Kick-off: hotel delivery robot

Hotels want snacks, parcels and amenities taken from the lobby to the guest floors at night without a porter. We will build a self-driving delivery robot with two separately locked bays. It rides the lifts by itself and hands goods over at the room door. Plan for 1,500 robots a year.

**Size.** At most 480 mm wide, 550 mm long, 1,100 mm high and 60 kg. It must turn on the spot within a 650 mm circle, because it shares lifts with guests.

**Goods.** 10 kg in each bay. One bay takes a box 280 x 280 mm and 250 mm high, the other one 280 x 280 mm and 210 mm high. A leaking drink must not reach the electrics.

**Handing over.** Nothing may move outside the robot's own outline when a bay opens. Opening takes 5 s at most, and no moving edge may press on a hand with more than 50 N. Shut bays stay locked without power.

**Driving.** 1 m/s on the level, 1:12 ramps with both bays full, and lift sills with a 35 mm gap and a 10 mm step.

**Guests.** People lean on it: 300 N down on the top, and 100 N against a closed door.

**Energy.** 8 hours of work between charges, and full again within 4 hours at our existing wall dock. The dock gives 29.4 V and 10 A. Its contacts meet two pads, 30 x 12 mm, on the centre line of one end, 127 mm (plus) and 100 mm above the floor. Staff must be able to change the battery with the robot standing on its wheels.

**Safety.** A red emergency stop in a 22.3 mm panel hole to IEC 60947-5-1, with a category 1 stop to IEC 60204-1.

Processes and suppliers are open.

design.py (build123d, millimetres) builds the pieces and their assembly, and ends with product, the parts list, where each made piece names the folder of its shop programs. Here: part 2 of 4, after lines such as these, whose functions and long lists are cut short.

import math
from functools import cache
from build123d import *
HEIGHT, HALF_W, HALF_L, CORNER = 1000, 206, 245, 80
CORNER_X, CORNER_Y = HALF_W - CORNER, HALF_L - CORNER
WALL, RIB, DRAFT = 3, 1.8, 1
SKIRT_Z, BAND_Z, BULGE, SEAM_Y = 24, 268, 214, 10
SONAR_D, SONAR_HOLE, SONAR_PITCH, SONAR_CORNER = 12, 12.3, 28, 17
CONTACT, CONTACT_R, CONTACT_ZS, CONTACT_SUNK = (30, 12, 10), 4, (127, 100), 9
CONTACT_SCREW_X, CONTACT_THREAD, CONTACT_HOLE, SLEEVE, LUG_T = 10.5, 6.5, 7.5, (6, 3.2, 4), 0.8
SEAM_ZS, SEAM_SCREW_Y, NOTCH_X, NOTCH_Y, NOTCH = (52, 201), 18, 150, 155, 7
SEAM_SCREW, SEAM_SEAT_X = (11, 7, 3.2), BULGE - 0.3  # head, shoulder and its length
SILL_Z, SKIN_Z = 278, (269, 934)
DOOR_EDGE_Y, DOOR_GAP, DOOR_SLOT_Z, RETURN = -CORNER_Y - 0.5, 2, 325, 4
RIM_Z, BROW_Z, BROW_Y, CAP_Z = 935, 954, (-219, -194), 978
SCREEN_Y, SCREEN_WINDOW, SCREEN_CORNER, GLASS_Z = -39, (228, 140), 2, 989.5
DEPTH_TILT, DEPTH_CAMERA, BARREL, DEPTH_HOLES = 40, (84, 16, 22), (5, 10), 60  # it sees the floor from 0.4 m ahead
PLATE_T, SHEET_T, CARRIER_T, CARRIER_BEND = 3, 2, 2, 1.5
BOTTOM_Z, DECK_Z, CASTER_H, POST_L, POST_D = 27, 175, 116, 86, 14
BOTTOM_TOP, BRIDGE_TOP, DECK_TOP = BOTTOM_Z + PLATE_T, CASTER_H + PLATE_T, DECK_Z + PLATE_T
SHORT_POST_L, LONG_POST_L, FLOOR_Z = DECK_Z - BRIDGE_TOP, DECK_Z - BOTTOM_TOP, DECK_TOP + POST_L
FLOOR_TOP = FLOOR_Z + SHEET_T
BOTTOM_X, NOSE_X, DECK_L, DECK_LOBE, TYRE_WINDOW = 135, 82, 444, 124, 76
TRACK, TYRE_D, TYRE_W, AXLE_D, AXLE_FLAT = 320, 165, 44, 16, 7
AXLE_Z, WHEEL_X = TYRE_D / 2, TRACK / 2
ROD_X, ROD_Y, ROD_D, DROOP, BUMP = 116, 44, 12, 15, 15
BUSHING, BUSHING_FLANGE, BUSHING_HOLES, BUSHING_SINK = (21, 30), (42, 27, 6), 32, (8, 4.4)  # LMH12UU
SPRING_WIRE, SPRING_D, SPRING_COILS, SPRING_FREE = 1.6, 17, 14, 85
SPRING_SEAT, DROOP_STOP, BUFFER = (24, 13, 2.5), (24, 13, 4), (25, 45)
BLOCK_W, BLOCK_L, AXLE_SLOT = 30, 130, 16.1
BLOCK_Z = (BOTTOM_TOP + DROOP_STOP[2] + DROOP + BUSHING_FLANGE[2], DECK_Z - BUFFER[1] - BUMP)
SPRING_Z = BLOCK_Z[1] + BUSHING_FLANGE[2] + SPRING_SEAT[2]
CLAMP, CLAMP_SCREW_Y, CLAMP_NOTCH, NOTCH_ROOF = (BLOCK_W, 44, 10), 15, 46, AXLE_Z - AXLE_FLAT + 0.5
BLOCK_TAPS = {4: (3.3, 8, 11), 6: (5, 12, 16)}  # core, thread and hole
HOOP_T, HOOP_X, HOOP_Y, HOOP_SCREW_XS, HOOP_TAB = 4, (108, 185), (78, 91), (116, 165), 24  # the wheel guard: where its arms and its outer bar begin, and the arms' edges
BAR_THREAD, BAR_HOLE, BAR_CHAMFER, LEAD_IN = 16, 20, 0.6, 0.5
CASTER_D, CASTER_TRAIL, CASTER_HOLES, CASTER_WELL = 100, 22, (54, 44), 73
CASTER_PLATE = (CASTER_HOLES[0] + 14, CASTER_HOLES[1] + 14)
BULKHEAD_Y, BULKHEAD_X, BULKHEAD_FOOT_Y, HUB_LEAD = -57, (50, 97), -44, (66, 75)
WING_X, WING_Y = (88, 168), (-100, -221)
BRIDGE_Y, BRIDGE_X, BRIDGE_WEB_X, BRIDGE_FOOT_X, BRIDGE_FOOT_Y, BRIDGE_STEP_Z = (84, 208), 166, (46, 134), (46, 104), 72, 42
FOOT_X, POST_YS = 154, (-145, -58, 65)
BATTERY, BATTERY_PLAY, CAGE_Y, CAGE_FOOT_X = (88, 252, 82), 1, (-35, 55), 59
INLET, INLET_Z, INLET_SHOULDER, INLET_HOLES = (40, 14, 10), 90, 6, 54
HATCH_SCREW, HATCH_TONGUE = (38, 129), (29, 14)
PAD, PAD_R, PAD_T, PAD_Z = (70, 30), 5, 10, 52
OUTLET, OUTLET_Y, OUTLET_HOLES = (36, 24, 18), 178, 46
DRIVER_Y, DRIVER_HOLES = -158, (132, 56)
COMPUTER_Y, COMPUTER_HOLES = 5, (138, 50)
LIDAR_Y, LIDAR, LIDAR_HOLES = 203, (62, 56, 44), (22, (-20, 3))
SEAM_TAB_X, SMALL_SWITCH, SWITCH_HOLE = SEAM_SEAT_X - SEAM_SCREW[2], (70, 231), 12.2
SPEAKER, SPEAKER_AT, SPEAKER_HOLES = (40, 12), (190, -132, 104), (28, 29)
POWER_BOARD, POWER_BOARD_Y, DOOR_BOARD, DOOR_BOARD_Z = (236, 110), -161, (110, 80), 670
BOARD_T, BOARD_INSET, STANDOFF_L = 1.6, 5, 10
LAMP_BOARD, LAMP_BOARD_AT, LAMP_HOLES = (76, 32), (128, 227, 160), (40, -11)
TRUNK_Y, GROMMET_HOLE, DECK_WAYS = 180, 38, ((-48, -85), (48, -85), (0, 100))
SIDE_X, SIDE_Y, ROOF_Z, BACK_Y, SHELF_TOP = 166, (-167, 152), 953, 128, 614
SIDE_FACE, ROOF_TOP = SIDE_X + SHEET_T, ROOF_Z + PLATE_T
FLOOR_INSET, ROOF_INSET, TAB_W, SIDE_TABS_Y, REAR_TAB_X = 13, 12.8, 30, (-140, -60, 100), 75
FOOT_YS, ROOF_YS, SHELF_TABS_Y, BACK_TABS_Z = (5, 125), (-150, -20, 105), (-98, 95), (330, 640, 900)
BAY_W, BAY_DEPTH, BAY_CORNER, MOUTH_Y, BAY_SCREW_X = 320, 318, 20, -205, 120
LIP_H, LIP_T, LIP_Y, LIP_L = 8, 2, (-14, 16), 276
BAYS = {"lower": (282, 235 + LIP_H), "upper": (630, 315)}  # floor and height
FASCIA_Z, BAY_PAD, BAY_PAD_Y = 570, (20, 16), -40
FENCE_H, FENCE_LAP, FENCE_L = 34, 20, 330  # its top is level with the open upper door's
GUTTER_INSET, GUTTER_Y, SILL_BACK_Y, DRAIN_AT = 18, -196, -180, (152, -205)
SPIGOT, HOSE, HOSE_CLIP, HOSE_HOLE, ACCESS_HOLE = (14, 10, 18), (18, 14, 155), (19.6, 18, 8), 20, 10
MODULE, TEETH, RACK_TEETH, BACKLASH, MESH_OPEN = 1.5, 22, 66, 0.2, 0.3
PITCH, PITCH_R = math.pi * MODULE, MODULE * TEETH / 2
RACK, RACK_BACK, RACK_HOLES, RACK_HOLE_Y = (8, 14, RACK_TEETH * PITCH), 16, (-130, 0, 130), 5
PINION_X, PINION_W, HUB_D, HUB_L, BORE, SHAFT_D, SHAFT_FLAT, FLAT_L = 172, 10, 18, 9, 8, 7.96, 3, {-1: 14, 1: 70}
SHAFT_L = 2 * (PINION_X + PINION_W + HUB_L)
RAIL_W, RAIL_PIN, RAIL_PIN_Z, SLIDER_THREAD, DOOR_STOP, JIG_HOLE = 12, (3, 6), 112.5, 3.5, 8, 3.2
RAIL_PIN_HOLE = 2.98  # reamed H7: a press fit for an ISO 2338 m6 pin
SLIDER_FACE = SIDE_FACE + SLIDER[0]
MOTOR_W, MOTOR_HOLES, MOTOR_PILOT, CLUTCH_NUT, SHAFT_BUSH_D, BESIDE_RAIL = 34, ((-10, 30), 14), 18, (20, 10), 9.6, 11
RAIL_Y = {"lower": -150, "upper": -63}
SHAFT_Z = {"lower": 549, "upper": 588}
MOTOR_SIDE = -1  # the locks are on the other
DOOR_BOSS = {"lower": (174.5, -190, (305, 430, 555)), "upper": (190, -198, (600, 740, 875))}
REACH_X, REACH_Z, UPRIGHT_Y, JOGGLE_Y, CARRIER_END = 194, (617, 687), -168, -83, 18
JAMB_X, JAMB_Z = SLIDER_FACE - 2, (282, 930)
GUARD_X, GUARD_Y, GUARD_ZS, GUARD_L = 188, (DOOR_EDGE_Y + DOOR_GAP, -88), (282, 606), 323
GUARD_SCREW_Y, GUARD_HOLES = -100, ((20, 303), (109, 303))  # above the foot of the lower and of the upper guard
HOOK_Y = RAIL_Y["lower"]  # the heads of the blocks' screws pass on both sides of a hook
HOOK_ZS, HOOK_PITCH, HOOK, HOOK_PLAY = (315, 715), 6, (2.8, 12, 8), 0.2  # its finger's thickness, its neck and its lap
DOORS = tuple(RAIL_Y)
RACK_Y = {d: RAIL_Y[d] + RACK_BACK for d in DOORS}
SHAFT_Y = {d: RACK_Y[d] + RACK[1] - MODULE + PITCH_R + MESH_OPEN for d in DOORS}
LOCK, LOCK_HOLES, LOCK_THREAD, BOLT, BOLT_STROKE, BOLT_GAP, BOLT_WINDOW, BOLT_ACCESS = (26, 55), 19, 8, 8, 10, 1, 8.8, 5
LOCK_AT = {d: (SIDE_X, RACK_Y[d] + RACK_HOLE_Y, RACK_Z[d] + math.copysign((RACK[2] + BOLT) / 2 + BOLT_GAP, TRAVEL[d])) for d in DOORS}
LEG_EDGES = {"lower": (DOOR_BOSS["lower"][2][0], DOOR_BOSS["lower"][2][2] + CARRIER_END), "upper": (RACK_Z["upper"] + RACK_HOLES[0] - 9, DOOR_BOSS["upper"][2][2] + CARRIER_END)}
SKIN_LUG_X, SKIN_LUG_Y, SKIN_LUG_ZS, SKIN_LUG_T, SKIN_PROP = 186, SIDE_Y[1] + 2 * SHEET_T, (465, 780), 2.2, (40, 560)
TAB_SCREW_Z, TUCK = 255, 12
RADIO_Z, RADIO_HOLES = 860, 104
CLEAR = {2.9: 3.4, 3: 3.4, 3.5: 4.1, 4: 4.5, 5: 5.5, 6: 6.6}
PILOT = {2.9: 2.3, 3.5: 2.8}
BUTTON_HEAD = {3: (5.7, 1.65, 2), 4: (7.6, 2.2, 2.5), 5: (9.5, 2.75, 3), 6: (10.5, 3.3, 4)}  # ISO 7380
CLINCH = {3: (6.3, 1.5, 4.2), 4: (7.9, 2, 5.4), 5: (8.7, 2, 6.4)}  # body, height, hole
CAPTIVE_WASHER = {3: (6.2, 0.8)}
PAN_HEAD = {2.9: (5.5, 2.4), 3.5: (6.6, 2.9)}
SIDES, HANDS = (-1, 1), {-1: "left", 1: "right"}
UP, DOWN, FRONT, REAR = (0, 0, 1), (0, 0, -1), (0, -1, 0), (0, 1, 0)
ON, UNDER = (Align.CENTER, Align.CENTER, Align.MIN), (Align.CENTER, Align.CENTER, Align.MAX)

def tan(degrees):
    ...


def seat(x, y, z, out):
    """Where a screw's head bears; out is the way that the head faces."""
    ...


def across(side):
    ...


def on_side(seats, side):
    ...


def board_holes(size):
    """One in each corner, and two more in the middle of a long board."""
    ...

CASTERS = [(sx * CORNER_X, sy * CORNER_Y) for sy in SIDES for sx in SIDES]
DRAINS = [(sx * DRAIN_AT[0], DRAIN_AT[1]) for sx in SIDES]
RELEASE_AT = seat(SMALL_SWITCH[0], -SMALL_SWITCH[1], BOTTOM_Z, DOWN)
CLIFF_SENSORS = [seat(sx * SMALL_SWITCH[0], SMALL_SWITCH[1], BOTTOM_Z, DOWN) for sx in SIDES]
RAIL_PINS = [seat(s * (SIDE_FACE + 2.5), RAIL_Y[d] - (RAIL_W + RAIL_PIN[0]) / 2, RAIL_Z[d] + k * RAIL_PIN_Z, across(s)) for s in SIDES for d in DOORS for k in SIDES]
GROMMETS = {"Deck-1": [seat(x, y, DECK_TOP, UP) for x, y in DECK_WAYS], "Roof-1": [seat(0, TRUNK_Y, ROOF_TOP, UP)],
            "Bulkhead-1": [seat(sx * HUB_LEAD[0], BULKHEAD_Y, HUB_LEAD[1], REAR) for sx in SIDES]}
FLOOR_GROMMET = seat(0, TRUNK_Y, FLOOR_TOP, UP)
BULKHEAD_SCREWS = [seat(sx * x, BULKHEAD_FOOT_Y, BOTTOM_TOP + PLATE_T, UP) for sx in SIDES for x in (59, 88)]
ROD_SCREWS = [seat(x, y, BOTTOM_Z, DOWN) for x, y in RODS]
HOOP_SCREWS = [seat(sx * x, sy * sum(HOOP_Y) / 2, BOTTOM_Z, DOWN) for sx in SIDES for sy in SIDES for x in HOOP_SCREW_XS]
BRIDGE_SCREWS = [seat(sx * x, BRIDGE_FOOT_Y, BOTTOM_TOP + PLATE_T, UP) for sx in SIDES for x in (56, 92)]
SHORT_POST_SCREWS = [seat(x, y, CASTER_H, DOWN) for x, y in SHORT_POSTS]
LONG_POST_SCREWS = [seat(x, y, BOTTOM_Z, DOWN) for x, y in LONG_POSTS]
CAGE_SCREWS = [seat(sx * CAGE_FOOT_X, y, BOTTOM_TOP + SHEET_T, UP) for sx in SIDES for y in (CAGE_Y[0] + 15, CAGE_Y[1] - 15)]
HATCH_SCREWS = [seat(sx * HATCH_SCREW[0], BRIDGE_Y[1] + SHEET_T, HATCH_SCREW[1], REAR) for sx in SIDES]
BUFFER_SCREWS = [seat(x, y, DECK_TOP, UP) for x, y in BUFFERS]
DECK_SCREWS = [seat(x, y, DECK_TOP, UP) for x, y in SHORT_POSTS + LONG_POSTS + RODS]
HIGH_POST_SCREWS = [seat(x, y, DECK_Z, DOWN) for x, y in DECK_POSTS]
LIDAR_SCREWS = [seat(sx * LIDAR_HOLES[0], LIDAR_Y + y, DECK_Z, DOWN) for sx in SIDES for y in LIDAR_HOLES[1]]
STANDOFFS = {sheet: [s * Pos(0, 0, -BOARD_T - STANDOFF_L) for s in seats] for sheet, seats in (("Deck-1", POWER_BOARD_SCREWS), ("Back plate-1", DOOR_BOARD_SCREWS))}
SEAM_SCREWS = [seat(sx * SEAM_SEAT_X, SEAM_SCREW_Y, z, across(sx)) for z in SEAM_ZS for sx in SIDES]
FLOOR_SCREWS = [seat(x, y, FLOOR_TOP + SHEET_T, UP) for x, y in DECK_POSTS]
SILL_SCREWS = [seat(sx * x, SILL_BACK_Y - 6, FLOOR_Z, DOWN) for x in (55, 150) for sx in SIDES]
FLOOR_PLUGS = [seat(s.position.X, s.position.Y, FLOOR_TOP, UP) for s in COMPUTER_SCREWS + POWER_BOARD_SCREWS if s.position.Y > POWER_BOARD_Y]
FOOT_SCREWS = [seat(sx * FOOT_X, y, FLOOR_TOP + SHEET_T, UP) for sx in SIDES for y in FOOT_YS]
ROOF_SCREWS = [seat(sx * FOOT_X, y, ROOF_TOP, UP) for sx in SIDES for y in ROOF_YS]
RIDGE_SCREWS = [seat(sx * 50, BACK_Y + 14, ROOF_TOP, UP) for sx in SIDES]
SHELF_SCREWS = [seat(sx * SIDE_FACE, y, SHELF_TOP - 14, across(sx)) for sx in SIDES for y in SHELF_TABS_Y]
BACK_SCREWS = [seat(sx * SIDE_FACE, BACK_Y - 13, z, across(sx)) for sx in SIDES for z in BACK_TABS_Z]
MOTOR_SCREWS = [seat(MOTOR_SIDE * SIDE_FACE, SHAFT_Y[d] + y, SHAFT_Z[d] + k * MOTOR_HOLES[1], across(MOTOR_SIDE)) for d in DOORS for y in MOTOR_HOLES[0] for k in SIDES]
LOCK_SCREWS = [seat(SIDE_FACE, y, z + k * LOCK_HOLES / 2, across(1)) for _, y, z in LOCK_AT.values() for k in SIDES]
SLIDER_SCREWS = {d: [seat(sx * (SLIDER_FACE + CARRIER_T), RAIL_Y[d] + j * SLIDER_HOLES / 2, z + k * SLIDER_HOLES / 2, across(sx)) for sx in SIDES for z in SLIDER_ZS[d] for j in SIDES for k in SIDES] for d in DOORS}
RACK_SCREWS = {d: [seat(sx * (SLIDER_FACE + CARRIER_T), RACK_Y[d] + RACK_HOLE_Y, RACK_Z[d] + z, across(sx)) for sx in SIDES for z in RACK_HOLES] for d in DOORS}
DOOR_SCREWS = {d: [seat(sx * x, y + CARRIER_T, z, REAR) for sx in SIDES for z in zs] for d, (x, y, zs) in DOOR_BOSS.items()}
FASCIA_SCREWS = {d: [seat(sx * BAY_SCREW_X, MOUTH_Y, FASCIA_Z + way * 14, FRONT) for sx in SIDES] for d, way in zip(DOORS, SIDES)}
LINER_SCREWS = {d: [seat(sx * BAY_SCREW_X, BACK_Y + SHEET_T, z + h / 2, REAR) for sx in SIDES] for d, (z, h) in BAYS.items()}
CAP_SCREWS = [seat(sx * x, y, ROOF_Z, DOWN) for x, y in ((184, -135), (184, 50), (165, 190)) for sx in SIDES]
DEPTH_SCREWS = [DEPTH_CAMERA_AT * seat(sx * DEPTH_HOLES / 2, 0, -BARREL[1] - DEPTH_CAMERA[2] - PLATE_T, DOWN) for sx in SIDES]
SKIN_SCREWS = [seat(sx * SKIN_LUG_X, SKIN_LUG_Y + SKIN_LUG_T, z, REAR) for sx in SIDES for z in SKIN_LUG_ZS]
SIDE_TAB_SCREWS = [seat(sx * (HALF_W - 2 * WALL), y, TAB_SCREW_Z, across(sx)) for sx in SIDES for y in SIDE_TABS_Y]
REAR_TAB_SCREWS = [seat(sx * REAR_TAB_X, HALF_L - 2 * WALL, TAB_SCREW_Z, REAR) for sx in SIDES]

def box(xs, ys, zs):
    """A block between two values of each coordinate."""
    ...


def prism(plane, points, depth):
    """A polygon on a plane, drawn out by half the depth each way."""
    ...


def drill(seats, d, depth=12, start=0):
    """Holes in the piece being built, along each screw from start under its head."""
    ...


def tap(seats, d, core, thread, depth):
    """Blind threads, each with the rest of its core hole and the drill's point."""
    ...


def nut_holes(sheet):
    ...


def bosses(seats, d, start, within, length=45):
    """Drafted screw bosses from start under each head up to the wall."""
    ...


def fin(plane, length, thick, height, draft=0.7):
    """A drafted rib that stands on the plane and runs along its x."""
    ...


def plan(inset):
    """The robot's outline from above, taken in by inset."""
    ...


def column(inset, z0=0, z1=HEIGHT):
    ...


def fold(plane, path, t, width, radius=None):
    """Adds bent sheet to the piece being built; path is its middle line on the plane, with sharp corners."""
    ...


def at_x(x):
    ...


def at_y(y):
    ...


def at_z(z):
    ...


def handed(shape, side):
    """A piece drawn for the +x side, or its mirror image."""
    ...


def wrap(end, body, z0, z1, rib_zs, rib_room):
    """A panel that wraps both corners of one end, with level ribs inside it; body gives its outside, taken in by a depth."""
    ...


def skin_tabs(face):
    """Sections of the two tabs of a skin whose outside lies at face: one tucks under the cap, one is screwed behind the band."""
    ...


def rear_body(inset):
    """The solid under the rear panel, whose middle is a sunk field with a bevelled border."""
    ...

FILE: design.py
def make_rear_panel():
    with BuildPart() as panel:
        add(wrap(1, rear_body, *SKIN_Z, (300, 420, 540, 665, 785, 905), column(0) - rear_body(WALL + 7)))
        add([prism(at_x(s * REAR_TAB_X), tab, TAB_W - 6) for s in SIDES for tab in skin_tabs(HALF_L)])
        drill(REAR_TAB_SCREWS, CLEAR[4], WALL)
    return panel.part


def hook_slots():
    """The throats of the +x skin's hooks, which take the guard's plate; they run out forward."""
    return [box((GUARD_X - HOOK_PLAY, GUARD_X + SHEET_T + HOOK_PLAY), (HOOK_Y + 2 * HOOK_PITCH, -HALF_L), (z - 0.5, z + HOOK[2] + 1)) for z in HOOK_ZS]


@cache
def skin_moulding():
    """The +x skin as its two mould halves form it."""
    (low, high), inner, front = SKIN_Z, HALF_W - WALL, DOOR_EDGE_Y + DOOR_GAP

    def rib(y, z, way, length, thick, depth):
        return fin(Plane((inner, y, z), x_dir=way, z_dir=across(-1)), length, thick, depth, 0.5)

    with BuildPart() as skin:
        add(box((inner, HALF_W), (front, CORNER_Y - 0.5), SKIN_Z))
        # the front edge turns in beside the door's slot, and further where it closes the slot's foot
        add([rib(front + WALL / 2, (low + top) / 2, UP, top - low, WALL, depth) for top, depth in ((high, RETURN), (DOOR_SLOT_Z, 9))])
        # ribs, which are low where the upper carrier passes, tabs, lugs, hooks and a prop on the side plate
        middle, rear = JOGGLE_Y + 8, SKIN_LUG_Y + SKIN_LUG_T / 2
        add([rib(y, (low + high) / 2, UP, high - low - 40, RIB, 8) for y in (middle, rear)])
        add([rib((middle + rear) / 2, z, REAR, rear - middle, RIB, 7) for z in (300, *SKIN_LUG_ZS, SKIN_PROP[1], 670, 905)])
        add([rib((front + 1 + middle) / 2, z, REAR, middle - front - 1, RIB, RETURN - 0.5) for z in (380, SKIN_LUG_ZS[0], 510, SKIN_PROP[1], 615, 670, SKIN_LUG_ZS[1], 905)])
        add([prism(at_y(y), tab, TAB_W - 6) for y in SIDE_TABS_Y for tab in skin_tabs(HALF_W)])
        add([rib(rear, z, UP, TAB_W - 6, SKIN_LUG_T, inner - SKIN_LUG_X + 7) for z in SKIN_LUG_ZS])
        add([rib(*SKIN_PROP, way, 24, RIB + 0.1, inner - SIDE_FACE - HOOK_PLAY) for way in (UP, REAR)])
        finger, neck, lap = HOOK
        add([rib(HOOK_Y + k * HOOK_PITCH, z + (lap - neck) / 2, UP, neck + lap, RIB, inner - GUARD_X + HOOK_PLAY + finger) for z in HOOK_ZS for k in (-1, 0, 1)])
        drill(on_side(SIDE_TAB_SCREWS, 1), CLEAR[4], WALL)
    return skin.part


def make_side_skin(side):
    with BuildPart() as skin:
        add(skin_moulding())
        add(hook_slots(), mode=Mode.SUBTRACT)
        drill(on_side(SKIN_SCREWS, 1), CLEAR[4], WALL)
    return handed(skin.part, side)


def sill_body(inset, z0):
    with BuildPart() as body:
        extrude(Pos(0, 0, z0) * plan(inset - (BAND_Z - z0) * tan(2)), amount=SILL_Z - inset - z0, taper=2)
        fillet(body.faces().sort_by(Axis.Z)[-1].edges(), 4 - inset)
    return body.part


def gutter(grow):
    """The trough behind the lower door, with its walls moved out by grow."""
    with BuildPart() as trough:
        with BuildSketch(Plane((0, 0, SILL_Z - grow), x_dir=across(-1), z_dir=DOWN)) as outline:
            add(plan(GUTTER_INSET - grow))
            with Locations((0, GUTTER_Y + grow + HALF_L)):
                Rectangle(2 * HALF_W, 2 * HALF_L, mode=Mode.SUBTRACT)
            fillet(outline.vertices().group_by(Axis.Y)[-1], 3 + grow)
        extrude(amount=SILL_Z - FLOOR_TOP - WALL, taper=2)
        fillet(trough.faces().sort_by(Axis.Z)[0].edges(), 1.5 + grow)
    return trough.part


def make_sill():
    outer, bore, length = SPIGOT
    with BuildPart() as sill:
        add(sill_body(0, BAND_Z + 0.5))
        add(sill_body(WALL, FLOOR_Z), mode=Mode.SUBTRACT)
        add(box((-250, 250), (-300, DOOR_EDGE_Y), (0, 300)), mode=Mode.INTERSECT)
        add(box((-PINION_X, PINION_X), (SILL_BACK_Y, 0), (0, 300)), mode=Mode.SUBTRACT)
        # what runs out of a bay falls into the gutter, and a hose on each spigot takes it down past the electrics
        add(gutter(WALL))
        add(gutter(0), mode=Mode.SUBTRACT)
        for x, y in DRAINS:
            with Locations((x, y, FLOOR_TOP - length)):
                Cone(outer / 2, outer / 2 + length * tan(0.6), length, align=ON)
                Cone(bore / 2 + (length + WALL) * tan(0.6), bore / 2, length + WALL, align=ON, mode=Mode.SUBTRACT)
        add(bosses(SILL_SCREWS, 6.2, SHEET_T, column(1, 0, SILL_Z - 1)))
        drill(SILL_SCREWS, PILOT[2.9], SILL_Z - WALL - FLOOR_TOP, SHEET_T)
    return sill.part


def bay_body(door, grow, start=0):
    """The room of a bay, grown by a wall, from start behind its mouth."""
    floor, height = BAYS[door]
    grow_mouth = grow - start * tan(DRAFT)
    with BuildPart() as body:
        with BuildSketch(Plane((0, MOUTH_Y + start, floor + height / 2), x_dir=(1, 0, 0), z_dir=REAR)):
            RectangleRounded(BAY_W + 2 * grow_mouth, height + 2 * grow_mouth, BAY_CORNER + grow_mouth)
        extrude(amount=BAY_DEPTH + grow - start, taper=DRAFT)
        fillet(body.faces().sort_by(Axis.Y)[-1].edges(), 8 + grow)
    return body.part


def make_liner(door):
    floor, height = BAYS[door]
    fascia = (floor - WALL, FASCIA_Z - 0.5) if door == "lower" else (FASCIA_Z + 0.5, floor + height + WALL + 2)
    back, middle = MOUTH_Y + BAY_DEPTH + WALL, floor + height / 2
    with BuildPart() as liner:
        add(bay_body(door, WALL, 1))
        add(box((-SIDE_X, SIDE_X), (MOUTH_Y, MOUTH_Y + WALL), fascia))
        add(bosses(LINER_SCREWS[door], 7.4, SHEET_T, box((-200, 200), (back - 1, 200), (0, HEIGHT))))
        # the peg finds its hole in the back plate
        add(Solid.make_cone(2.4, 2, BACK_Y + 4 - back, Plane((0, back, middle), z_dir=REAR)))
        add(bay_body(door, 0, -1), mode=Mode.SUBTRACT)
        drill(LINER_SCREWS[door], PILOT[3.5], BACK_Y - back + 0.5, SHEET_T)
        drill(FASCIA_SCREWS[door], CLEAR[4], WALL)
    return liner.part


def lip_section():
    front, rear = LIP_Y
    return [(front, 0), (rear, 0), (rear, 0.8), (rear - 4, LIP_T), (front + LIP_T, LIP_T), (front + LIP_T, LIP_H), (front, LIP_H)]


def make_bay_lip():
    """Lies on the lower bay's floor, reaches to 3 from its door and keeps goods from rolling out; a spill runs off its ends into the gutter"""
    with BuildPart() as lip:
        with BuildSketch(Plane.YZ):
            Polygon(*lip_section(), align=None)
        extrude(amount=LIP_L / 2, both=True)
    return lip.part


def fence_section():
    reach = LIP_Y[0]
    return [(-WALL, -FENCE_LAP), (0, -FENCE_LAP), (0, FENCE_H - 1), (-1, FENCE_H), (reach + 1, FENCE_H), (reach, FENCE_H - 1), (reach, FENCE_H - WALL), (-WALL, FENCE_H - WALL)]


def make_bay_fence():
    """Closes the foot of the upper bay's mouth from side to side: it keeps goods out of the lower door's way, and holds a spill in the liner"""
    end, reach = FENCE_L / 2, LIP_Y[0]
    with BuildPart() as fence:
        with BuildSketch(Plane.YZ):
            Polygon(*fence_section(), align=None)
        extrude(amount=end, both=True)
        # mitres clear the lower door's corners
        add(prism(Plane.XY, [(-end, 0), (-end - reach, reach), (end + reach, reach), (end, 0)], 4 * FENCE_H), mode=Mode.INTERSECT)
    return fence.part


# ---------------------------------------------------------------- chassis sheets
def windows(plane, spots, radius=8):
    """Cuts rounded windows (u, v, width, height) in the sheet being built."""
    with BuildSketch() as cuts:
        for u, v, width, height in spots:
            with Locations((u, v)):
                RectangleRounded(width, height, radius)
    extrude(plane * cuts.sketch, amount=4, both=True, mode=Mode.SUBTRACT)


def seam_tab(side, z, screw_z, t, width):
    """Adds an upright tab that a seam screw goes into."""
    x, mid = SEAM_TAB_X - t / 2, z + t / 2
    fold(at_y(SEAM_SCREW_Y), [(side * (x - 2 * t), mid), (side * x, mid), (side * x, screw_z + 10)], t, width)


def make_bottom_plate():
    with BuildPart() as plate:
        with BuildSketch(at_z(BOTTOM_Z)):
            RectangleRounded(2 * NOSE_X, 2 * (HALF_L - WALL - 1.5), 4)
            RectangleRounded(2 * (HOOP_SCREW_XS[1] + 9), 2 * HOOP_Y[1], 4)
            with Locations(*CASTERS):
                Circle(CASTER_WELL, mode=Mode.SUBTRACT)
        extrude(amount=PLATE_T)
        # each wheel's bay is open to the side, and its clamp is reached through a notch
        windows(at_z(BOTTOM_Z), [(s * HALF_W, 0, 2 * (HALF_W - BOTTOM_X), 2 * HOOP_Y[0]) for s in SIDES], 4)
        windows(at_z(BOTTOM_Z), [(s * (ROD_X + BLOCK_W / 2), 0, 2 * BLOCK_W + 6, CLAMP_NOTCH + 4) for s in SIDES], 4)
        # the hatch's tongues stand in two slots
        windows(at_z(BOTTOM_Z), [(s * HATCH_TONGUE[0], BRIDGE_Y[1] + SHEET_T - 1.6, HATCH_TONGUE[1] + 3, 3.2) for s in SIDES], 1)
        drill(ROD_SCREWS + LONG_POST_SCREWS, CLEAR[6])
        drill(HOOP_SCREWS, CLEAR[4])
        drill([RELEASE_AT, *CLIFF_SENSORS], SWITCH_HOLE)
        nut_holes("Bottom plate-1")
    return plate.part


def make_wheel_guard(side):
    """Closes a wheel's bay, is screwed down at both ends, and carries the lower seam screw; with it off, the wheel comes out sideways."""
    with BuildPart() as guard:
        add(box((HOOP_X[0], SEAM_TAB_X - 2 * HOOP_T), (-HOOP_Y[1], HOOP_Y[1]), (BOTTOM_TOP, BOTTOM_TOP + HOOP_T)))
        fillet(guard.edges().filter_by(Axis.Z), 4)
        windows(at_z(BOTTOM_TOP + HOOP_T / 2), [(0, 0, 2 * HOOP_X[1], 2 * HOOP_Y[0])])
        seam_tab(1, BOTTOM_TOP, SEAM_ZS[0], HOOP_T, HOOP_TAB)
        drill(on_side(HOOP_SCREWS + SEAM_SCREWS[:2], 1), 4)
    return handed(guard.part, side)


def make_bulkhead():
    """Holds the battery's socket, and carries the door end's casters on two wings."""
    (inner, outer), web = BULKHEAD_X, BULKHEAD_Y - PLATE_T / 2
    low, high, relief = BOTTOM_TOP + PLATE_T / 2, CASTER_H + PLATE_T / 2, 2.5 * PLATE_T
    with BuildPart() as bulkhead:
        with BuildSketch(at_z(CASTER_H)) as wing:
            Polygon((inner, web - 10), (inner, WING_Y[0]), (WING_X[0], WING_Y[1]), (WING_X[1], WING_Y[1]), (WING_X[1], WING_Y[0]), (outer, web - 10), align=None)
            fillet(wing.vertices().sort_by(Axis.Y)[:4], 12)
            mirror(about=Plane.YZ)
        extrude(amount=PLATE_T, dir=UP)
        for s in SIDES:
            fold(at_x(s * (inner + outer) / 2), [(BULKHEAD_FOOT_Y + 8, low), (web, low), (web, high), (web - 10, high)], PLATE_T, outer - inner)
        add(box((-inner, inner), (BULKHEAD_Y - PLATE_T, BULKHEAD_Y), (low + relief, high - relief)))
        windows(at_y(web), [(0, INLET_Z, INLET[0] + 1, INLET[1] + 1)], 1)
        drill(BULKHEAD_SCREWS, CLEAR[5], PLATE_T)
        drill(SHORT_POST_SCREWS, CLEAR[6])
        drill([seat(x, y, BRIDGE_TOP, UP) for x, y in DRAINS], HOSE_HOLE)
        drill(GROMMETS["Bulkhead-1"], GROMMET_HOLE)
        nut_holes("Bulkhead-1")
    return bulkhead.part

def make_caster_bridge():
    """Carries the leading casters; the battery slides in under it, between its two webs."""
    (inner, outer), low, high = BRIDGE_Y, BOTTOM_TOP + PLATE_T / 2, CASTER_H + PLATE_T / 2
    web, ear = inner + PLATE_T / 2, outer - PLATE_T / 2
    with BuildPart() as bridge:
        with BuildSketch(at_z(CASTER_H)), Locations((0, (inner + outer) / 2)):
            RectangleRounded(2 * BRIDGE_X, outer - inner - 4 * PLATE_T, 8)
        extrude(amount=PLATE_T)
        for s in SIDES:
            fold(at_x(s * sum(BRIDGE_FOOT_X) / 2), [(BRIDGE_FOOT_Y - 10, low), (web, low), (web, BRIDGE_STEP_Z)], PLATE_T, BRIDGE_FOOT_X[1] - BRIDGE_FOOT_X[0])
            fold(at_x(s * sum(BRIDGE_WEB_X) / 2), [(web, BRIDGE_STEP_Z), (web, high), (web + 10, high)], PLATE_T, BRIDGE_WEB_X[1] - BRIDGE_WEB_X[0])
            fold(at_x(s * HATCH_SCREW[0]), [(ear - 10, high), (ear, high), (ear, HATCH_SCREW[1] + 9)], PLATE_T, 18)
        drill(BRIDGE_SCREWS, CLEAR[5], PLATE_T)
        drill(SHORT_POST_SCREWS, CLEAR[6])
        nut_holes("Caster bridge-1")
    return bridge.part


def make_battery_cage():
    x, low, high = (BATTERY[0] + SHEET_T) / 2 + BATTERY_PLAY, BOTTOM_TOP + SHEET_T / 2, BOTTOM_TOP + BATTERY[2] + BATTERY_PLAY + SHEET_T / 2
    with BuildPart() as cage:
        fold(at_y(sum(CAGE_Y) / 2), [(-CAGE_FOOT_X - 9, low), (-x, low), (-x, high), (x, high), (x, low), (CAGE_FOOT_X + 9, low)], SHEET_T, CAGE_Y[1] - CAGE_Y[0])
        drill(CAGE_SCREWS, CLEAR[5], SHEET_T)
    return cage.part


def make_battery_hatch():
    """Stands on two tongues at the battery's outer end, and presses it onto its socket."""
    (x, z), (tongue_x, tongue_w) = HATCH_SCREW, HATCH_TONGUE
    with BuildPart() as hatch:
        with BuildSketch(at_y(BRIDGE_Y[1])) as outline:
            with Locations((0, (BOTTOM_TOP + z + 9) / 2)):
                RectangleRounded(2 * x + 18, z + 9 - BOTTOM_TOP, 3)
            with Locations((0, BRIDGE_TOP + 20)):
                RectangleRounded(2 * x - 18, 40, 3, mode=Mode.SUBTRACT)
            with Locations(*((s * tongue_x, BOTTOM_TOP) for s in SIDES)):
                RectangleRounded(tongue_w, 2 * PLATE_T, 1)
        extrude(outline.sketch, amount=SHEET_T, dir=REAR)
        drill(HATCH_SCREWS, CLEAR[4])
    return hatch.part


def make_battery_pad():
    with BuildPart() as pad:
        with BuildSketch():
            RectangleRounded(*PAD, PAD_R)
        extrude(amount=PAD_T)
    return pad.part


def make_deck():
    (speaker_x, speaker_y, speaker_z), mid = SPEAKER_AT, DECK_Z + PLATE_T / 2
    edge = speaker_x - 2 * PLATE_T
    with BuildPart() as deck:
        with BuildSketch(at_z(DECK_Z)):
            RectangleRounded(2 * edge, DECK_L, 35)
            RectangleRounded(2 * (SEAM_TAB_X - 2 * PLATE_T), DECK_LOBE, 8)
        extrude(amount=PLATE_T)
        windows(at_z(DECK_Z), [(s * WHEEL_X, 0, TYRE_W + 4, TYRE_WINDOW) for s in SIDES], 4)
        for s in SIDES:
            seam_tab(s, DECK_Z, SEAM_ZS[1], PLATE_T, 18)
            x = s * (speaker_x - PLATE_T / 2)
            fold(at_y(speaker_y), [(s * (edge - 5), mid), (x, mid), (x, speaker_z + SPEAKER_HOLES[1] - 7)], PLATE_T, SPEAKER_HOLES[0] + 14)
        drill(DECK_SCREWS + HIGH_POST_SCREWS + BUFFER_SCREWS, CLEAR[6])
        drill([seat(x, y, DECK_TOP, UP) for x, y in DRAINS], HOSE_HOLE)
        drill(LIDAR_SCREWS, CLEAR[3])
        drill(STANDOFFS["Deck-1"], CLINCH[3][2], 5, -4)
        nut_holes("Deck-1")
        drill(GROMMETS["Deck-1"], GROMMET_HOLE)
    return deck.part


# ---------------------------------------------------------------- posts and suspension
def make_post(length, d=POST_D):
    """A bar with an M6 thread in each end."""
    with BuildPart() as bar:
        Cylinder(d / 2, length, align=ON)
        chamfer(bar.edges().filter_by(GeomType.CIRCLE), BAR_CHAMFER)
        tap([seat(0, 0, length, UP), seat(0, 0, 0, DOWN)], 6, 5, BAR_THREAD, BAR_HOLE)
    return bar.part


def carrier_threads():
    """The mouths of a wheel carrier's tapped holes, by their size."""
    flanges = [seat(0, sy * ROD_Y + k * BUSHING_HOLES / 2, z, out) for z, out in zip(BLOCK_Z, (DOWN, UP)) for sy in SIDES for k in SIDES]
    return {4: flanges, 6: [seat(0, k * CLAMP_SCREW_Y, NOTCH_ROOF, DOWN) for k in SIDES]}


def make_wheel_carrier():
    """Slides on two rods, with a ball bushing at each end of each bore; its middle plane is x = 0."""
    half, (low, high) = BLOCK_W / 2, BLOCK_Z
    with BuildPart() as carrier:
        add(box((-half, half), (-BLOCK_L / 2, BLOCK_L / 2), BLOCK_Z))
        drill([seat(0, s * ROD_Y, high, UP) for s in SIDES], BUSHING[0], high - low)
        chamfer(carrier.edges().filter_by(GeomType.CIRCLE), LEAD_IN)
        # the axle's seat is open downward, and the clamp, which lies in a notch, bears on its flat
        add(box((-half, half), (-CLAMP_NOTCH / 2, CLAMP_NOTCH / 2), (low, NOTCH_ROOF)), mode=Mode.SUBTRACT)
        with BuildSketch(Plane.YZ), Locations((0, NOTCH_ROOF)):
            SlotCenterToCenter(2 * (AXLE_Z - NOTCH_ROOF), AXLE_SLOT, rotation=90)
        extrude(amount=half, both=True, mode=Mode.SUBTRACT)
        for d, mouths in carrier_threads().items():
            tap(mouths, d, *BLOCK_TAPS[d])
    return carrier.part


def make_axle_clamp():
    with BuildPart() as clamp:
        Box(*CLAMP, align=UNDER)
        drill([seat(0, s * CLAMP_SCREW_Y, 0, UP) for s in SIDES], CLEAR[6], CLAMP[2])
    return clamp.part


def tube(outer, inner, length):
    with BuildPart() as ring:
        Cylinder(outer / 2, length, align=ON)
        Cylinder(inner / 2, length, align=ON, mode=Mode.SUBTRACT)
    return ring.part


def make_wheel_spring():
    return tube(SPRING_D, SPRING_D - 2 * SPRING_WIRE, DECK_Z - SPRING_Z)


def make_contact():
    with BuildPart() as contact:
        with BuildSketch():
            RectangleRounded(*CONTACT[:2], CONTACT_R)
        extrude(amount=CONTACT[2])
        tap([seat(k * CONTACT_SCREW_X, 0, 0, DOWN) for k in (-1, 0, 1)], 3, 2.5, CONTACT_THREAD, CONTACT_HOLE)
    return contact.part


# ---------------------------------------------------------------- cabinet frame
def cabinet_plate(z, t, inset, tab_end):
    """Adds a floor or roof: the outline, with eight tabs whose bends begin at inset, just outside it, turned down for the skins."""
    mid = z + t / 2
    extrude(Pos(0, 0, z) * plan(inset + 0.5), amount=t)
    x, y = (half - inset + 1.5 * t for half in (HALF_W, HALF_L))
    for s in SIDES:
        for tab_y in SIDE_TABS_Y:
            fold(at_y(tab_y), [(s * (x - 8), mid), (s * x, mid), (s * x, tab_end)], t, TAB_W)
        fold(at_x(s * REAR_TAB_X), [(y - 8, mid), (y, mid), (y, tab_end)], t, TAB_W)


def make_floor():
    with BuildPart() as floor:
        cabinet_plate(FLOOR_Z, SHEET_T, FLOOR_INSET, TAB_SCREW_Z - 7)
        drill(FLOOR_SCREWS, CLEAR[6])
        drill(SILL_SCREWS, CLEAR[2.9])
        nut_holes("Floor-1")
        drill([FLOOR_GROMMET], GROMMET_HOLE)
        drill(FLOOR_PLUGS, ACCESS_HOLE)
        drill([seat(x, y, FLOOR_TOP, UP) for x, y in DRAINS], SPIGOT[0] + 2)
    return floor.part


def make_roof():
    mid, slope = ROOF_Z + PLATE_T / 2, Vector(1, 0).rotate(Axis.Z, 90 - DEPTH_TILT)
    _, y, z = (DEPTH_SCREWS[0] * Pos(0, 0, -PLATE_T / 2)).position
    knee, tip = y - (z - mid) * tan(DEPTH_TILT), Vector(y, z) + slope * 9
    with BuildPart() as roof:
        cabinet_plate(ROOF_Z, PLATE_T, ROOF_INSET, RIM_Z + 1)
        windows(at_z(ROOF_Z), [(0, SCREEN_Y, 200, 180)], 15)
        # a tab, bent up out of a notch, holds the depth camera looking down
        windows(at_z(ROOF_Z), [(0, knee + 20, DEPTH_CAMERA[0] + 8, 50)], 2)
        fold(Plane.YZ, [(knee - 8, mid), (knee, mid), tip], PLATE_T, DEPTH_HOLES + 16)
        drill(ROOF_SCREWS + RIDGE_SCREWS, CLEAR[4])
        drill(CAP_SCREWS, CLEAR[3.5])
        drill(DEPTH_SCREWS, CLEAR[3], PLATE_T)
        drill(GROMMETS["Roof-1"], GROMMET_HOLE)
    return roof.part


def make_side_plate(side):
    x, low, high = SIDE_X + SHEET_T / 2, FLOOR_TOP + SHEET_T / 2, ROOF_Z - SHEET_T / 2
    with BuildPart() as plate:
        fold(at_y(sum(SIDE_Y) / 2), [(side * (FOOT_X - 9), low), (side * x, low), (side * x, high), (side * (FOOT_X - 9), high)], SHEET_T, SIDE_Y[1] - SIDE_Y[0])
        windows(at_x(side * x), [(50, 405, 100, 220), (50, 780, 100, 280)], 15)
        # the front edge turns out as the bays' jamb, and two tabs at the rear edge take the skin's lugs
        jamb, tab = SIDE_Y[0] - 1.5 * SHEET_T, SKIN_LUG_Y - SHEET_T / 2
        fold(at_z(sum(JAMB_Z) / 2), [(side * x, jamb + 10), (side * x, jamb), (side * JAMB_X, jamb)], SHEET_T, JAMB_Z[1] - JAMB_Z[0])
        for z in SKIN_LUG_ZS:
            fold(at_z(z), [(side * x, tab - 10), (side * x, tab), (side * (SKIN_LUG_X + 8), tab)], SHEET_T, TAB_W)
        drill(on_side(FOOT_SCREWS + SHELF_SCREWS + BACK_SCREWS + MOTOR_SCREWS, side), CLEAR[4], SHEET_T)
        drill(on_side(FLOOR_SCREWS, side), CLEAR[6], SHEET_T)
        nut_holes(f"Side plate {HANDS[side]}-1")
        if side != MOTOR_SIDE:
            windows(at_x(side * x), [(y, z, BOLT_WINDOW, BOLT_WINDOW) for _, y, z in LOCK_AT.values()], 1)
            drill(LOCK_SCREWS, CLEAR[3], SHEET_T)
        # the holes of the rails' pins, and of the gearmotors' pilots or the shafts' bushes, are reamed in one jig
        drill(on_side(RAIL_PINS, side), RAIL_PIN_HOLE)
        for d in DOORS:
            drill([seat(side * SIDE_FACE, SHAFT_Y[d], SHAFT_Z[d], across(side))], MOTOR_PILOT if MOTOR_SIDE == side else SHAFT_BUSH_D)
    return plate.part


def make_shelf():
    mid, x, apron = SHELF_TOP - SHEET_T / 2, SIDE_X - SHEET_T / 2, MOUTH_Y + WALL + SHEET_T / 2
    with BuildPart() as shelf:
        add(box((2 * SHEET_T - SIDE_X, SIDE_X - 2 * SHEET_T), (apron + 1.5 * SHEET_T, BACK_Y - 6), (SHELF_TOP - SHEET_T, SHELF_TOP)))
        fillet(shelf.edges().filter_by(Axis.Z), 5)
        fold(Plane.YZ, [(apron, FASCIA_Z - 24), (apron, mid), (apron + 8, mid)], SHEET_T, 280)
        for s in SIDES:
            for y in SHELF_TABS_Y:
                fold(at_y(y), [(s * (x - 8), mid), (s * x, mid), (s * x, SHELF_TOP - 22)], SHEET_T, TAB_W)
        nut_holes("Shelf-1")
    return shelf.part


def make_back_plate():
    mid, x, edge = BACK_Y + SHEET_T / 2, SIDE_X - SHEET_T / 2, SIDE_X - 2 * SHEET_T
    with BuildPart() as plate:
        add(box((-edge, edge), (BACK_Y, BACK_Y + SHEET_T), (BACK_TABS_Z[0] - 25, ROOF_Z - 2 * SHEET_T)))
        fillet(plate.edges().filter_by(Axis.Y), 5)
        windows(at_y(mid), [(s * edge, (SHAFT_Z["lower"] + SHAFT_Z["upper"]) / 2, 60, 80) for s in SIDES] + [(0, 520, 190, 150)], 10)
        for s in SIDES:
            for z in BACK_TABS_Z:
                fold(at_z(z), [(s * (x - 8), mid), (s * x, mid), (s * x, BACK_Y - 22)], SHEET_T, TAB_W)
        fold(Plane.YZ, [(mid, ROOF_Z - 10), (mid, ROOF_Z - SHEET_T / 2), (BACK_Y + 24, ROOF_Z - SHEET_T / 2)], SHEET_T, 220)
        nut_holes("Back plate-1")
        drill(LINER_SCREWS["lower"] + LINER_SCREWS["upper"], CLEAR[3.5])
        drill([seat(0, BACK_Y + SHEET_T, z + h / 2, REAR) for z, h in BAYS.values()], 4.8)
        drill(STANDOFFS["Back plate-1"], CLINCH[3][2], 5, -4)
    return plate.part


# ---------------------------------------------------------------- door drives
def carrier_holes(door):
    drill(on_side(SLIDER_SCREWS[door] + RACK_SCREWS[door], 1), JIG_HOLE, CARRIER_T)
    drill(on_side(DOOR_SCREWS[door], 1), CLEAR[2.9], CARRIER_T)


def make_lower_carrier(side):
    (x, y, zs), leg = DOOR_BOSS["lower"], SLIDER_FACE + CARRIER_T / 2
    with BuildPart() as carrier:
        flange = y + CARRIER_T / 2
        fold(at_z(zs[1]), [(x - 5, flange), (leg, flange), (leg, RACK_Y["lower"] + 10)], CARRIER_T, zs[2] - zs[0] + 2 * CARRIER_END, CARRIER_BEND)
        add(box((SLIDER_FACE - 1, REACH_X), (RAIL_Y["lower"] - 20, RAIL_Y["lower"] + 14), (0, LEG_EDGES["lower"][0])), mode=Mode.SUBTRACT)
        carrier_holes("lower")
    return handed(carrier.part, side)


def make_upper_carrier(side):
    """Two uprights, one in the door and one on the rail, with a short arm between them, so that the skin can be held above and below its way."""
    (x, y, zs), edge = DOOR_BOSS["upper"], RACK_Y["upper"] + 10
    flange, arm, joggle, leg = (v + CARRIER_T / 2 for v in (y, REACH_X, JOGGLE_Y, SLIDER_FACE))
    with BuildPart() as carrier:
        fold(at_z((zs[0] + zs[2]) / 2), [(x - 3.8, flange), (arm, flange), (arm, UPRIGHT_Y)], CARRIER_T, zs[2] - zs[0] + 2 * CARRIER_END, CARRIER_BEND)
        fold(at_z(sum(REACH_Z) / 2), [(arm, UPRIGHT_Y), (arm, joggle), (leg, joggle), (leg, edge)], CARRIER_T, REACH_Z[1] - REACH_Z[0], CARRIER_BEND)
        add(box((SLIDER_FACE, SLIDER_FACE + CARRIER_T), (RAIL_Y["upper"] - 15, edge), LEG_EDGES["upper"]))
        carrier_holes("upper")
    return handed(carrier.part, side)


def make_drive_guard():
    """Shuts the door drives off from a bay's mouth, and holds the skin's hooks; it has the holes of both its places. Its inner face is x = 0, its foot z = 0."""
    way = HOOK[1] + TUCK + 3
    with BuildPart() as guard:
        add(box((0, SHEET_T), GUARD_Y, (0, GUARD_L)))
        fillet(guard.edges().filter_by(Axis.X), 4)
        windows(at_x(0), [(HOOK_Y, z - foot - way / 2, 3 * HOOK_PITCH, way) for z, foot in zip(HOOK_ZS, GUARD_ZS)], 1)
        drill([seat(SHEET_T, SHAFT_Y["lower"], SHAFT_Z["lower"] - GUARD_ZS[0], across(1))], HUB_D + 3)
        # with the skin off, a pin pushes the lower door's bolt back
        drill([seat(SHEET_T, LOCK_AT["lower"][1], LOCK_AT["lower"][2] - GUARD_ZS[0], across(1))], BOLT_ACCESS)
        drill([seat(SHEET_T, GUARD_SCREW_Y, z, across(1)) for z in {*GUARD_HOLES[0], *GUARD_HOLES[1]}], CLEAR[4])
    return guard.part


def make_rack():
    thick, depth, length = RACK
    line, half = depth - MODULE, (PITCH / 2 + BACKLASH / 2) / 2
    root, over = line - 1.25 * MODULE, depth + 0.5
    at_root, at_over = (half + (y - line) * tan(20) for y in (root, over))
    with BuildPart() as rack:
        add(box((-thick / 2, thick / 2), (0, depth), (-length / 2, length / 2)))
        with BuildSketch(Plane.YZ), GridLocations(0, PITCH, 1, RACK_TEETH):
            Polygon((root, -at_root), (over, -at_over), (over, at_over), (root, at_root), align=None)
        extrude(amount=thick, both=True, mode=Mode.SUBTRACT)
        drill([seat(thick / 2, RACK_HOLE_Y, z, across(1)) for z in RACK_HOLES], 3)
    return rack.part


def gear_outline():
    """Involute teeth at 20 degrees, one of them on +x."""
    base, root, tip = PITCH_R * math.cos(math.radians(20)), PITCH_R - 1.25 * MODULE, PITCH_R + MODULE

    def involute(r):
        angle = math.acos(min(base / r, 1))
        return math.degrees(math.tan(angle) - angle)

    def point(r, angle):
        return Vector(r, 0).rotate(Axis.Z, angle)

    half, step = math.degrees((PITCH / 2 - BACKLASH / 2) / 2 / PITCH_R) + involute(PITCH_R), 360 / TEETH
    flank = [(root, half + 1.2), (root + 0.35, half + 0.2), *((r, half - involute(r)) for r in (base, (base + PITCH_R) / 2, PITCH_R, (PITCH_R + tip) / 2, tip))]
    with BuildSketch() as teeth:
        with BuildLine():
            for turn in (k * step for k in range(TEETH)):
                rising, falling = ([point(r, turn + s * a) for r, a in flank] for s in SIDES)
                Spline(*rising)
                ThreePointArc(rising[-1], point(tip, turn), falling[-1])
                Spline(*falling)
                ThreePointArc(falling[0], point(root, turn + step / 2), point(root, turn + step - flank[0][1]))
        make_face()
    return teeth.sketch


def make_pinion():
    with BuildPart() as pinion:
        extrude(gear_outline(), amount=PINION_W, dir=UP)
        Cylinder(HUB_D / 2, PINION_W + HUB_L, align=ON)
        Cylinder(BORE / 2, PINION_W + HUB_L, align=ON, mode=Mode.SUBTRACT)
        chamfer([e for e in pinion.edges().filter_by(GeomType.CIRCLE) if e.radius == BORE / 2 or e.radius == HUB_D / 2 and e.arc_center.Z > PINION_W], LEAD_IN)
        drill([seat(0, HUB_D / 2, PINION_W + HUB_L / 2, REAR)], 4, HUB_D / 2)
    return pinion.part


def make_cross_shaft():
    """The long flat, at +x, passes through the gearmotor."""
    with BuildPart() as shaft:
        Cylinder(SHAFT_D / 2, SHAFT_L, rotation=(0, 90, 0))
        chamfer(shaft.edges().filter_by(GeomType.CIRCLE), LEAD_IN)
        add([box((s * (SHAFT_L / 2 - FLAT_L[s]), s * SHAFT_L), (-5, 5), (SHAFT_FLAT, 5)) for s in SIDES], mode=Mode.SUBTRACT)
    return shaft.part


# ---------------------------------------------------------------- circuit boards
def bare_board(size, holes):
    with BuildPart() as board:
        with BuildSketch():
            RectangleRounded(*size, 3)
            with Locations(*holes):
                Circle(1.6, mode=Mode.SUBTRACT)
        extrude(amount=BOARD_T)
    return board.part


def make_power_board():
    return bare_board(POWER_BOARD, board_holes(POWER_BOARD))


def make_door_board():
    return bare_board(DOOR_BOARD, board_holes(DOOR_BOARD))


def make_lamp_board():
    return bare_board(LAMP_BOARD, [(s * LAMP_HOLES[0] / 2, LAMP_HOLES[1]) for s in SIDES])


# ---------------------------------------------------------------- bought parts: their outer and mounting sizes
def turned(*profile):
    """Adds a round body about z from its outline of (radius, z)."""
    with BuildSketch(Plane.XZ) as section:
        Polygon(*profile, align=None)
    revolve(section.sketch, Axis.Z)


def socket(z, flats, depth):
    with BuildSketch(at_z(z)) as hexagon:
        RegularPolygon(flats / 2, 6, major_radius=False)
    extrude(hexagon.sketch, amount=-depth, mode=Mode.SUBTRACT)


@cache
def make_screw(standard, d, length):
    r, tip = d / 2, 0.12 * d
    shank = [(0, -length), (r - tip, -length), (r, tip - length), (r, 0)]
    with BuildPart() as screw:
        if standard == "ISO7380":
            head, high, key = BUTTON_HEAD[d]
            turned(*shank, (head / 2, 0), (head / 2, 0.15 * high), (0.455 * head, 0.4 * high), (0.35 * head, 0.75 * high), (0.22 * head, high), (0, high))
            socket(high, key * 0.85, 0.6 * high)
        elif standard == "ISO4762":
            turned(*shank, (2.75, 0), (2.75, d - 0.3), (2.5, d), (0, d))
            socket(d, 2.5, 0.55 * d)
        elif standard == "SHOULDER":
            head, shoulder, grip = SEAM_SCREW
            turned(*shank[:3], (r, -grip), (shoulder / 2, -grip), (shoulder / 2, 0), (head / 2, 0), (head / 2, 0.8), (head / 2 - 0.4, 1.2), (0, 1.2))
            socket(1.2, 2.5, 2.5)
        elif standard == "CAPTIVE":
            (head, high, key), (washer, t) = BUTTON_HEAD[d], CAPTIVE_WASHER[d]
            turned(*shank, (washer / 2, 0), (washer / 2, t), (head / 2, t), (0.455 * head, t + 0.4 * high), (0.35 * head, t + 0.75 * high), (0.22 * head, t + high), (0, t + high))
            socket(t + high, key * 0.85, 0.6 * high)
        elif standard == "ISO4026":
            turned(*shank, (0, 0))
            socket(0, d / 2, 0.39 * min(length, d))
        else:
            head, high = PAN_HEAD[d]
            turned((0, -length), (0.1 * d, -length), (r, 0.8 * d - length), (r, 0), (head / 2, 0), (head / 2, 0.58 * high), (0.33 * head, high), (0, high))
            add([box((-a, a), (-b, b), (high / 2, high)) for a, b in ((r, 0.35), (0.35, r))], mode=Mode.SUBTRACT)
    return screw.part


@cache
def make_clinch_nut(d):
    body, high, shank = CLINCH[d]
    with BuildPart() as nut:
        turned((d / 2, -0.9), (shank / 2, -0.9), (shank / 2, 0), (body / 2, 0), (body / 2, high), (d / 2, high))
    return nut.part


def make_bump_buffer():
    with BuildPart() as buffer:
        Cylinder(BUFFER[0] / 2, BUFFER[1], align=UNDER)
        drill([Location()], 6, 9)
    return buffer.part


def make_ball_bushing():
    """Its flange stands on z = 0, with the screws along x."""
    (d, length), (flange, flats, t), (sink, sunk) = BUSHING, BUSHING_FLANGE, BUSHING_SINK
    bore, r, holes = ROD_D / 2 + 0.02, d / 2 - 0.01, [Pos(k * BUSHING_HOLES / 2, 0, t) for k in SIDES]
    with BuildPart() as bushing:
        turned((bore, t), (flange / 2, t), (flange / 2, 0), (r, 0), (r, t + 0.5 - length), (r - 0.5, t - length), (bore, t - length))
        Box(2 * flange, flats, 2 * length, mode=Mode.INTERSECT)
        drill(holes, CLEAR[4], t)
        drill(holes, sink, sunk)
    return bushing.part


def make_shaft_bush():
    r, bore = SHAFT_BUSH_D / 2, BORE / 2 + 0.02
    with BuildPart() as bush:
        turned((bore, 0.8), (6.5, 0.8), (6.5, 0), (r, 0), (r, -SHEET_T), (r + 0.4, -SHEET_T), (r - 0.2, -SHEET_T - 1), (bore, -SHEET_T - 1))
    return bush.part


def make_rail_pin():
    with BuildPart() as pin:
        Cylinder(RAIL_PIN[0] / 2, RAIL_PIN[1], align=ON)
        chamfer(pin.edges().filter_by(GeomType.CIRCLE), 0.3)
    return pin.part


def make_guard_standoff():
    with BuildPart() as standoff:
        with BuildSketch():
            RegularPolygon(3.5, 6, major_radius=False)
        extrude(amount=GUARD_X - SIDE_FACE)
        Cylinder(2, 6, align=UNDER)
        drill([Pos(0, 0, GUARD_X - SIDE_FACE)], 4, 10)
    return standoff.part


def make_ring_terminal():
    with BuildPart() as lug:
        Cylinder(3.2, LUG_T, align=ON)
        add([box((-1.7, 1.7), (0, -8), (0, LUG_T)), Solid.make_cylinder(1.9, 6, Plane((0, -6, 1.9), z_dir=FRONT))])
        drill([Pos(0, 0, LUG_T)], SLEEVE[1])
    return lug.part


def make_bay_pad():
    d, high = BAY_PAD
    with BuildPart() as pad:
        turned((0, 0), (d / 2, 0), (0.42 * d, -high), (0, -high))
    return pad.part


def make_grommet(sheet):
    r = GROMMET_HOLE / 2
    with BuildPart() as grommet:
        turned((r - 3, 2), (r + 2, 2), (r + 2, 0), (r, 0), (r, -sheet), (r + 0.8, -sheet), (r - 0.5, -sheet - 2), (r - 3, -sheet - 2))
    return grommet.part


def make_floor_plug():
    r = ACCESS_HOLE / 2
    with BuildPart() as plug:
        turned((0, 1.5), (r + 1, 1.5), (r + 2, 0), (r, 0), (r, -SHEET_T), (r + 0.8, -SHEET_T), (r - 0.5, -SHEET_T - 2), (r - 2, -SHEET_T - 2), (r - 2, 0), (0, 0))
    return plug.part


def make_hub_stator():
    """The hub motor's stator and brake on their fixed axle, along z with the flat toward -y."""
    shoulder_z = ROD_X + BLOCK_W / 2 - WHEEL_X
    end, r = shoulder_z - BLOCK_W, AXLE_D / 2 - 0.02
    with BuildPart() as axle:
        turned((0, end), (r - 0.6, end), (r, end + 0.6), (r, shoulder_z), (12, shoulder_z), (12, -12), (56, -12), (56, 12), (12, 12), (12, 16), (0, 16))
        add(box((-10, 10), (-10, -AXLE_FLAT), (end, shoulder_z)), mode=Mode.SUBTRACT)
    return axle.part


def make_hub_rotor():
    r, half = TYRE_D / 2, TYRE_W / 2
    with BuildPart() as wheel:
        turned((12.05, -half + 1), (30, -half + 1), (36, -half + 4), (62, -half + 4), (64, -half), (r, -half), (r, half), (64, half), (62, half - 4), (36, half - 4), (30, half - 1), (0, half - 1),
               (0, 16.1), (12.05, 16.1), (12.05, 13), (56.6, 13), (56.6, -13), (12.05, -13))
        fillet([e for e in wheel.edges().filter_by(GeomType.CIRCLE) if e.radius == r], 8)
        with PolarLocations(60, 6):
            Cylinder(3, TYRE_W - 4)
    return wheel.part


def make_caster_plate():
    with BuildPart() as plate:
        with BuildSketch():
            RectangleRounded(*CASTER_PLATE, 6)
            with GridLocations(*CASTER_HOLES, 2, 2):
                Circle(CLEAR[5] / 2, mode=Mode.SUBTRACT)
        extrude(amount=-3)
        turned((0, -3), (19, -3), (19, -6), (6, -6), (6, -10), (9, -10), (9, -13), (0, -13))
    return plate.part

def make_caster_fork():
    axle = CASTER_D / 2 - CASTER_H
    with BuildPart() as fork:
        turned((0, -6.1), (21, -6.1), (21, -12), (18, -15), (0, -15))
        add(prism(Plane.YZ, [(17, -14), (-17, -14), (-CASTER_TRAIL - 14, axle + 6), (-CASTER_TRAIL - 8, axle - 12), (-CASTER_TRAIL + 12, axle - 12)], 8))
        add([Solid.make_cylinder(6.05, 11, Plane((0, 0, -11))), Solid.make_cylinder(9.1, 3.2, Plane((0, 0, -13.1)))], mode=Mode.SUBTRACT)
        drill([seat(6, -CASTER_TRAIL, axle, across(1))], 8.1)
    return fork.part


def make_caster_wheel():
    r = CASTER_D / 2
    with BuildPart() as twin:
        half = [(4, 4.2), (r, 4.2), (r, 16.2), (r - 7, 16.2), (r - 9, 14), (0, 14)]
        turned(*half, *((x, -z) for x, z in half[::-1]))
        fillet([e for e in twin.edges().filter_by(GeomType.CIRCLE) if e.radius == r], 3)
    return twin.part


def make_battery():
    """From its inner end, which has the contacts, along y to the grip."""
    width, length, height = BATTERY
    x, z = INLET[0] / 2 + 0.3, INLET_Z - BOTTOM_TOP
    with BuildPart() as pack:
        add(box((-width / 2, width / 2), (0, length), (0, height)))
        fillet(pack.edges(), 4)
        add(box((-x, x), (0, INLET[2] + 1), (z - INLET[1] / 2 - 0.3, z + INLET[1] / 2 + 0.3)), mode=Mode.SUBTRACT)
        add(box((-35, 35), (length - 24, length), (height - 36, height - 4)) - box((-35, 35), (length - 5, length), (height - 16, height)), mode=Mode.SUBTRACT)
    return pack.part


def make_battery_socket():
    """Its flange stands on z = 0, and the battery stops on its shoulder."""
    width, height, nose = INLET
    with BuildPart() as inlet:
        with BuildSketch():
            RectangleRounded(INLET_HOLES + 10, height + 6, 3)
            with GridLocations(INLET_HOLES, 0, 2, 1):
                Circle(CLEAR[3] / 2, mode=Mode.SUBTRACT)
        extrude(amount=2)
        Box(width + 5, height + 5, INLET_SHOULDER, align=ON)
        add(box((-width / 2, width / 2), (-height / 2, height / 2), (-12, INLET_SHOULDER + nose)))
        chamfer(inlet.edges().group_by(Axis.Z)[-1], 2)
    return inlet.part


def make_shell_socket():
    """Takes the one keyed plug that all the rear shell's leads end in."""
    return flanged_unit(OUTLET, (OUTLET_HOLES, 0), 3, [], CLEAR[3])


def flanged_unit(size, holes, foot_t, sockets, d=CLEAR[4]):
    """A cased unit with two mounting flanges; sockets are the middles of its plugs."""
    with BuildPart() as unit:
        Box(*size, align=ON)
        fillet(unit.edges().filter_by(Axis.Z), 3)
        with BuildSketch():
            RectangleRounded(holes[0] + 12, max(holes[1] + 14, 20), 3)
            with GridLocations(*holes, 2, 2 if holes[1] else 1):
                Circle(d / 2, mode=Mode.SUBTRACT)
        extrude(amount=foot_t)
        for spot in sockets:
            with Locations(spot):
                Box(10, 8, 8)
    return unit.part


def make_servo_driver():
    return flanged_unit((120, 82, 30), DRIVER_HOLES, 3, [(52, -20, 34), (52, 20, 34), (20, -25, 28), (20, 25, 28), (-10, -25, 28), (-45, 15, 28)])


def make_computer():
    ends = [(x, 39, 24) for x in (-38, -22, -8, 6, 20, 34)] + [(x, -39, 24) for x in (-30, -14, 30)]
    return flanged_unit((126, 82, 42), COMPUTER_HOLES, 3, [*ends, (-60, 0, 20), (60, 0, 20)])


def make_radio():
    with BuildPart() as radio:
        add(flanged_unit((92, 62, 24), (RADIO_HOLES, 0), 2, [(-20, -29, 14), (20, -29, 14), (0, 29, 14)]))
        drum = [Solid.make_cylinder(4, 50, Plane((s * 35, 30, 14), z_dir=REAR)) for s in SIDES]
        add(drum)
    return radio.part


def make_lidar():
    """The scanner's case, with a recess for its window."""
    with BuildPart() as lidar:
        with BuildSketch():
            RectangleRounded(*LIDAR[:2], 8)
        extrude(amount=LIDAR[2])
        add(box((-40, 40), (-20, 40), (22, 36)), mode=Mode.SUBTRACT)
        add(box((-5, 5), (-LIDAR[1] / 2 - 2, 0), (13, 21)))
        drill([Pos(0, -LIDAR_Y, -DECK_TOP) * s for s in LIDAR_SCREWS], 3, 10)
    return lidar.part


def make_lidar_window():
    with BuildPart() as window:
        with BuildSketch(at_z(22)), Locations((0, 3.5)):
            RectangleRounded(LIDAR[0] - 10, 47, 16)
        extrude(amount=14)
    return window.part


def make_sonar():
    with BuildPart() as pair:
        add(box((-22, 22), (-8, 8), (-14, -7)))
        add(box((-5, 5), (-3, 3), (-16, -7)))
        with GridLocations(SONAR_PITCH, 0, 2, 1):
            Cylinder(SONAR_D / 2, 7, align=UNDER)
    return pair.part


def make_stop_button():
    with BuildPart() as button:
        turned((0, -45), (10, -45), (10, -14), (11, -14), (11, 0), (14, 0), (14, 3), (9, 3), (9, 7), (15, 7), (15, 11), (12, 13), (6, 14), (0, 14.3))
    return button.part


def make_power_button():
    with BuildPart() as button:
        turned((0, -32), (7, -32), (7, -14), (8, -14), (8, 0), (9.2, 0), (8.6, 1.5), (6, 1.5), (6, 1), (0, 1))
    return button.part


def make_small_barrel():
    """The case of the brake release and of the cliff sensors."""
    with BuildPart() as barrel:
        turned((0, -25), (5, -25), (5, -12), (6, -12), (6, 0), (7, 0), (6.6, 1.5), (4.5, 1.5), (4.5, 1), (0, 1))
    return barrel.part


def make_panel_nut(d, flats):
    with BuildPart() as nut:
        with BuildSketch():
            RegularPolygon(flats / 2, 6, major_radius=False)
            Circle(d / 2, mode=Mode.SUBTRACT)
        extrude(amount=-3.5)
    return nut.part
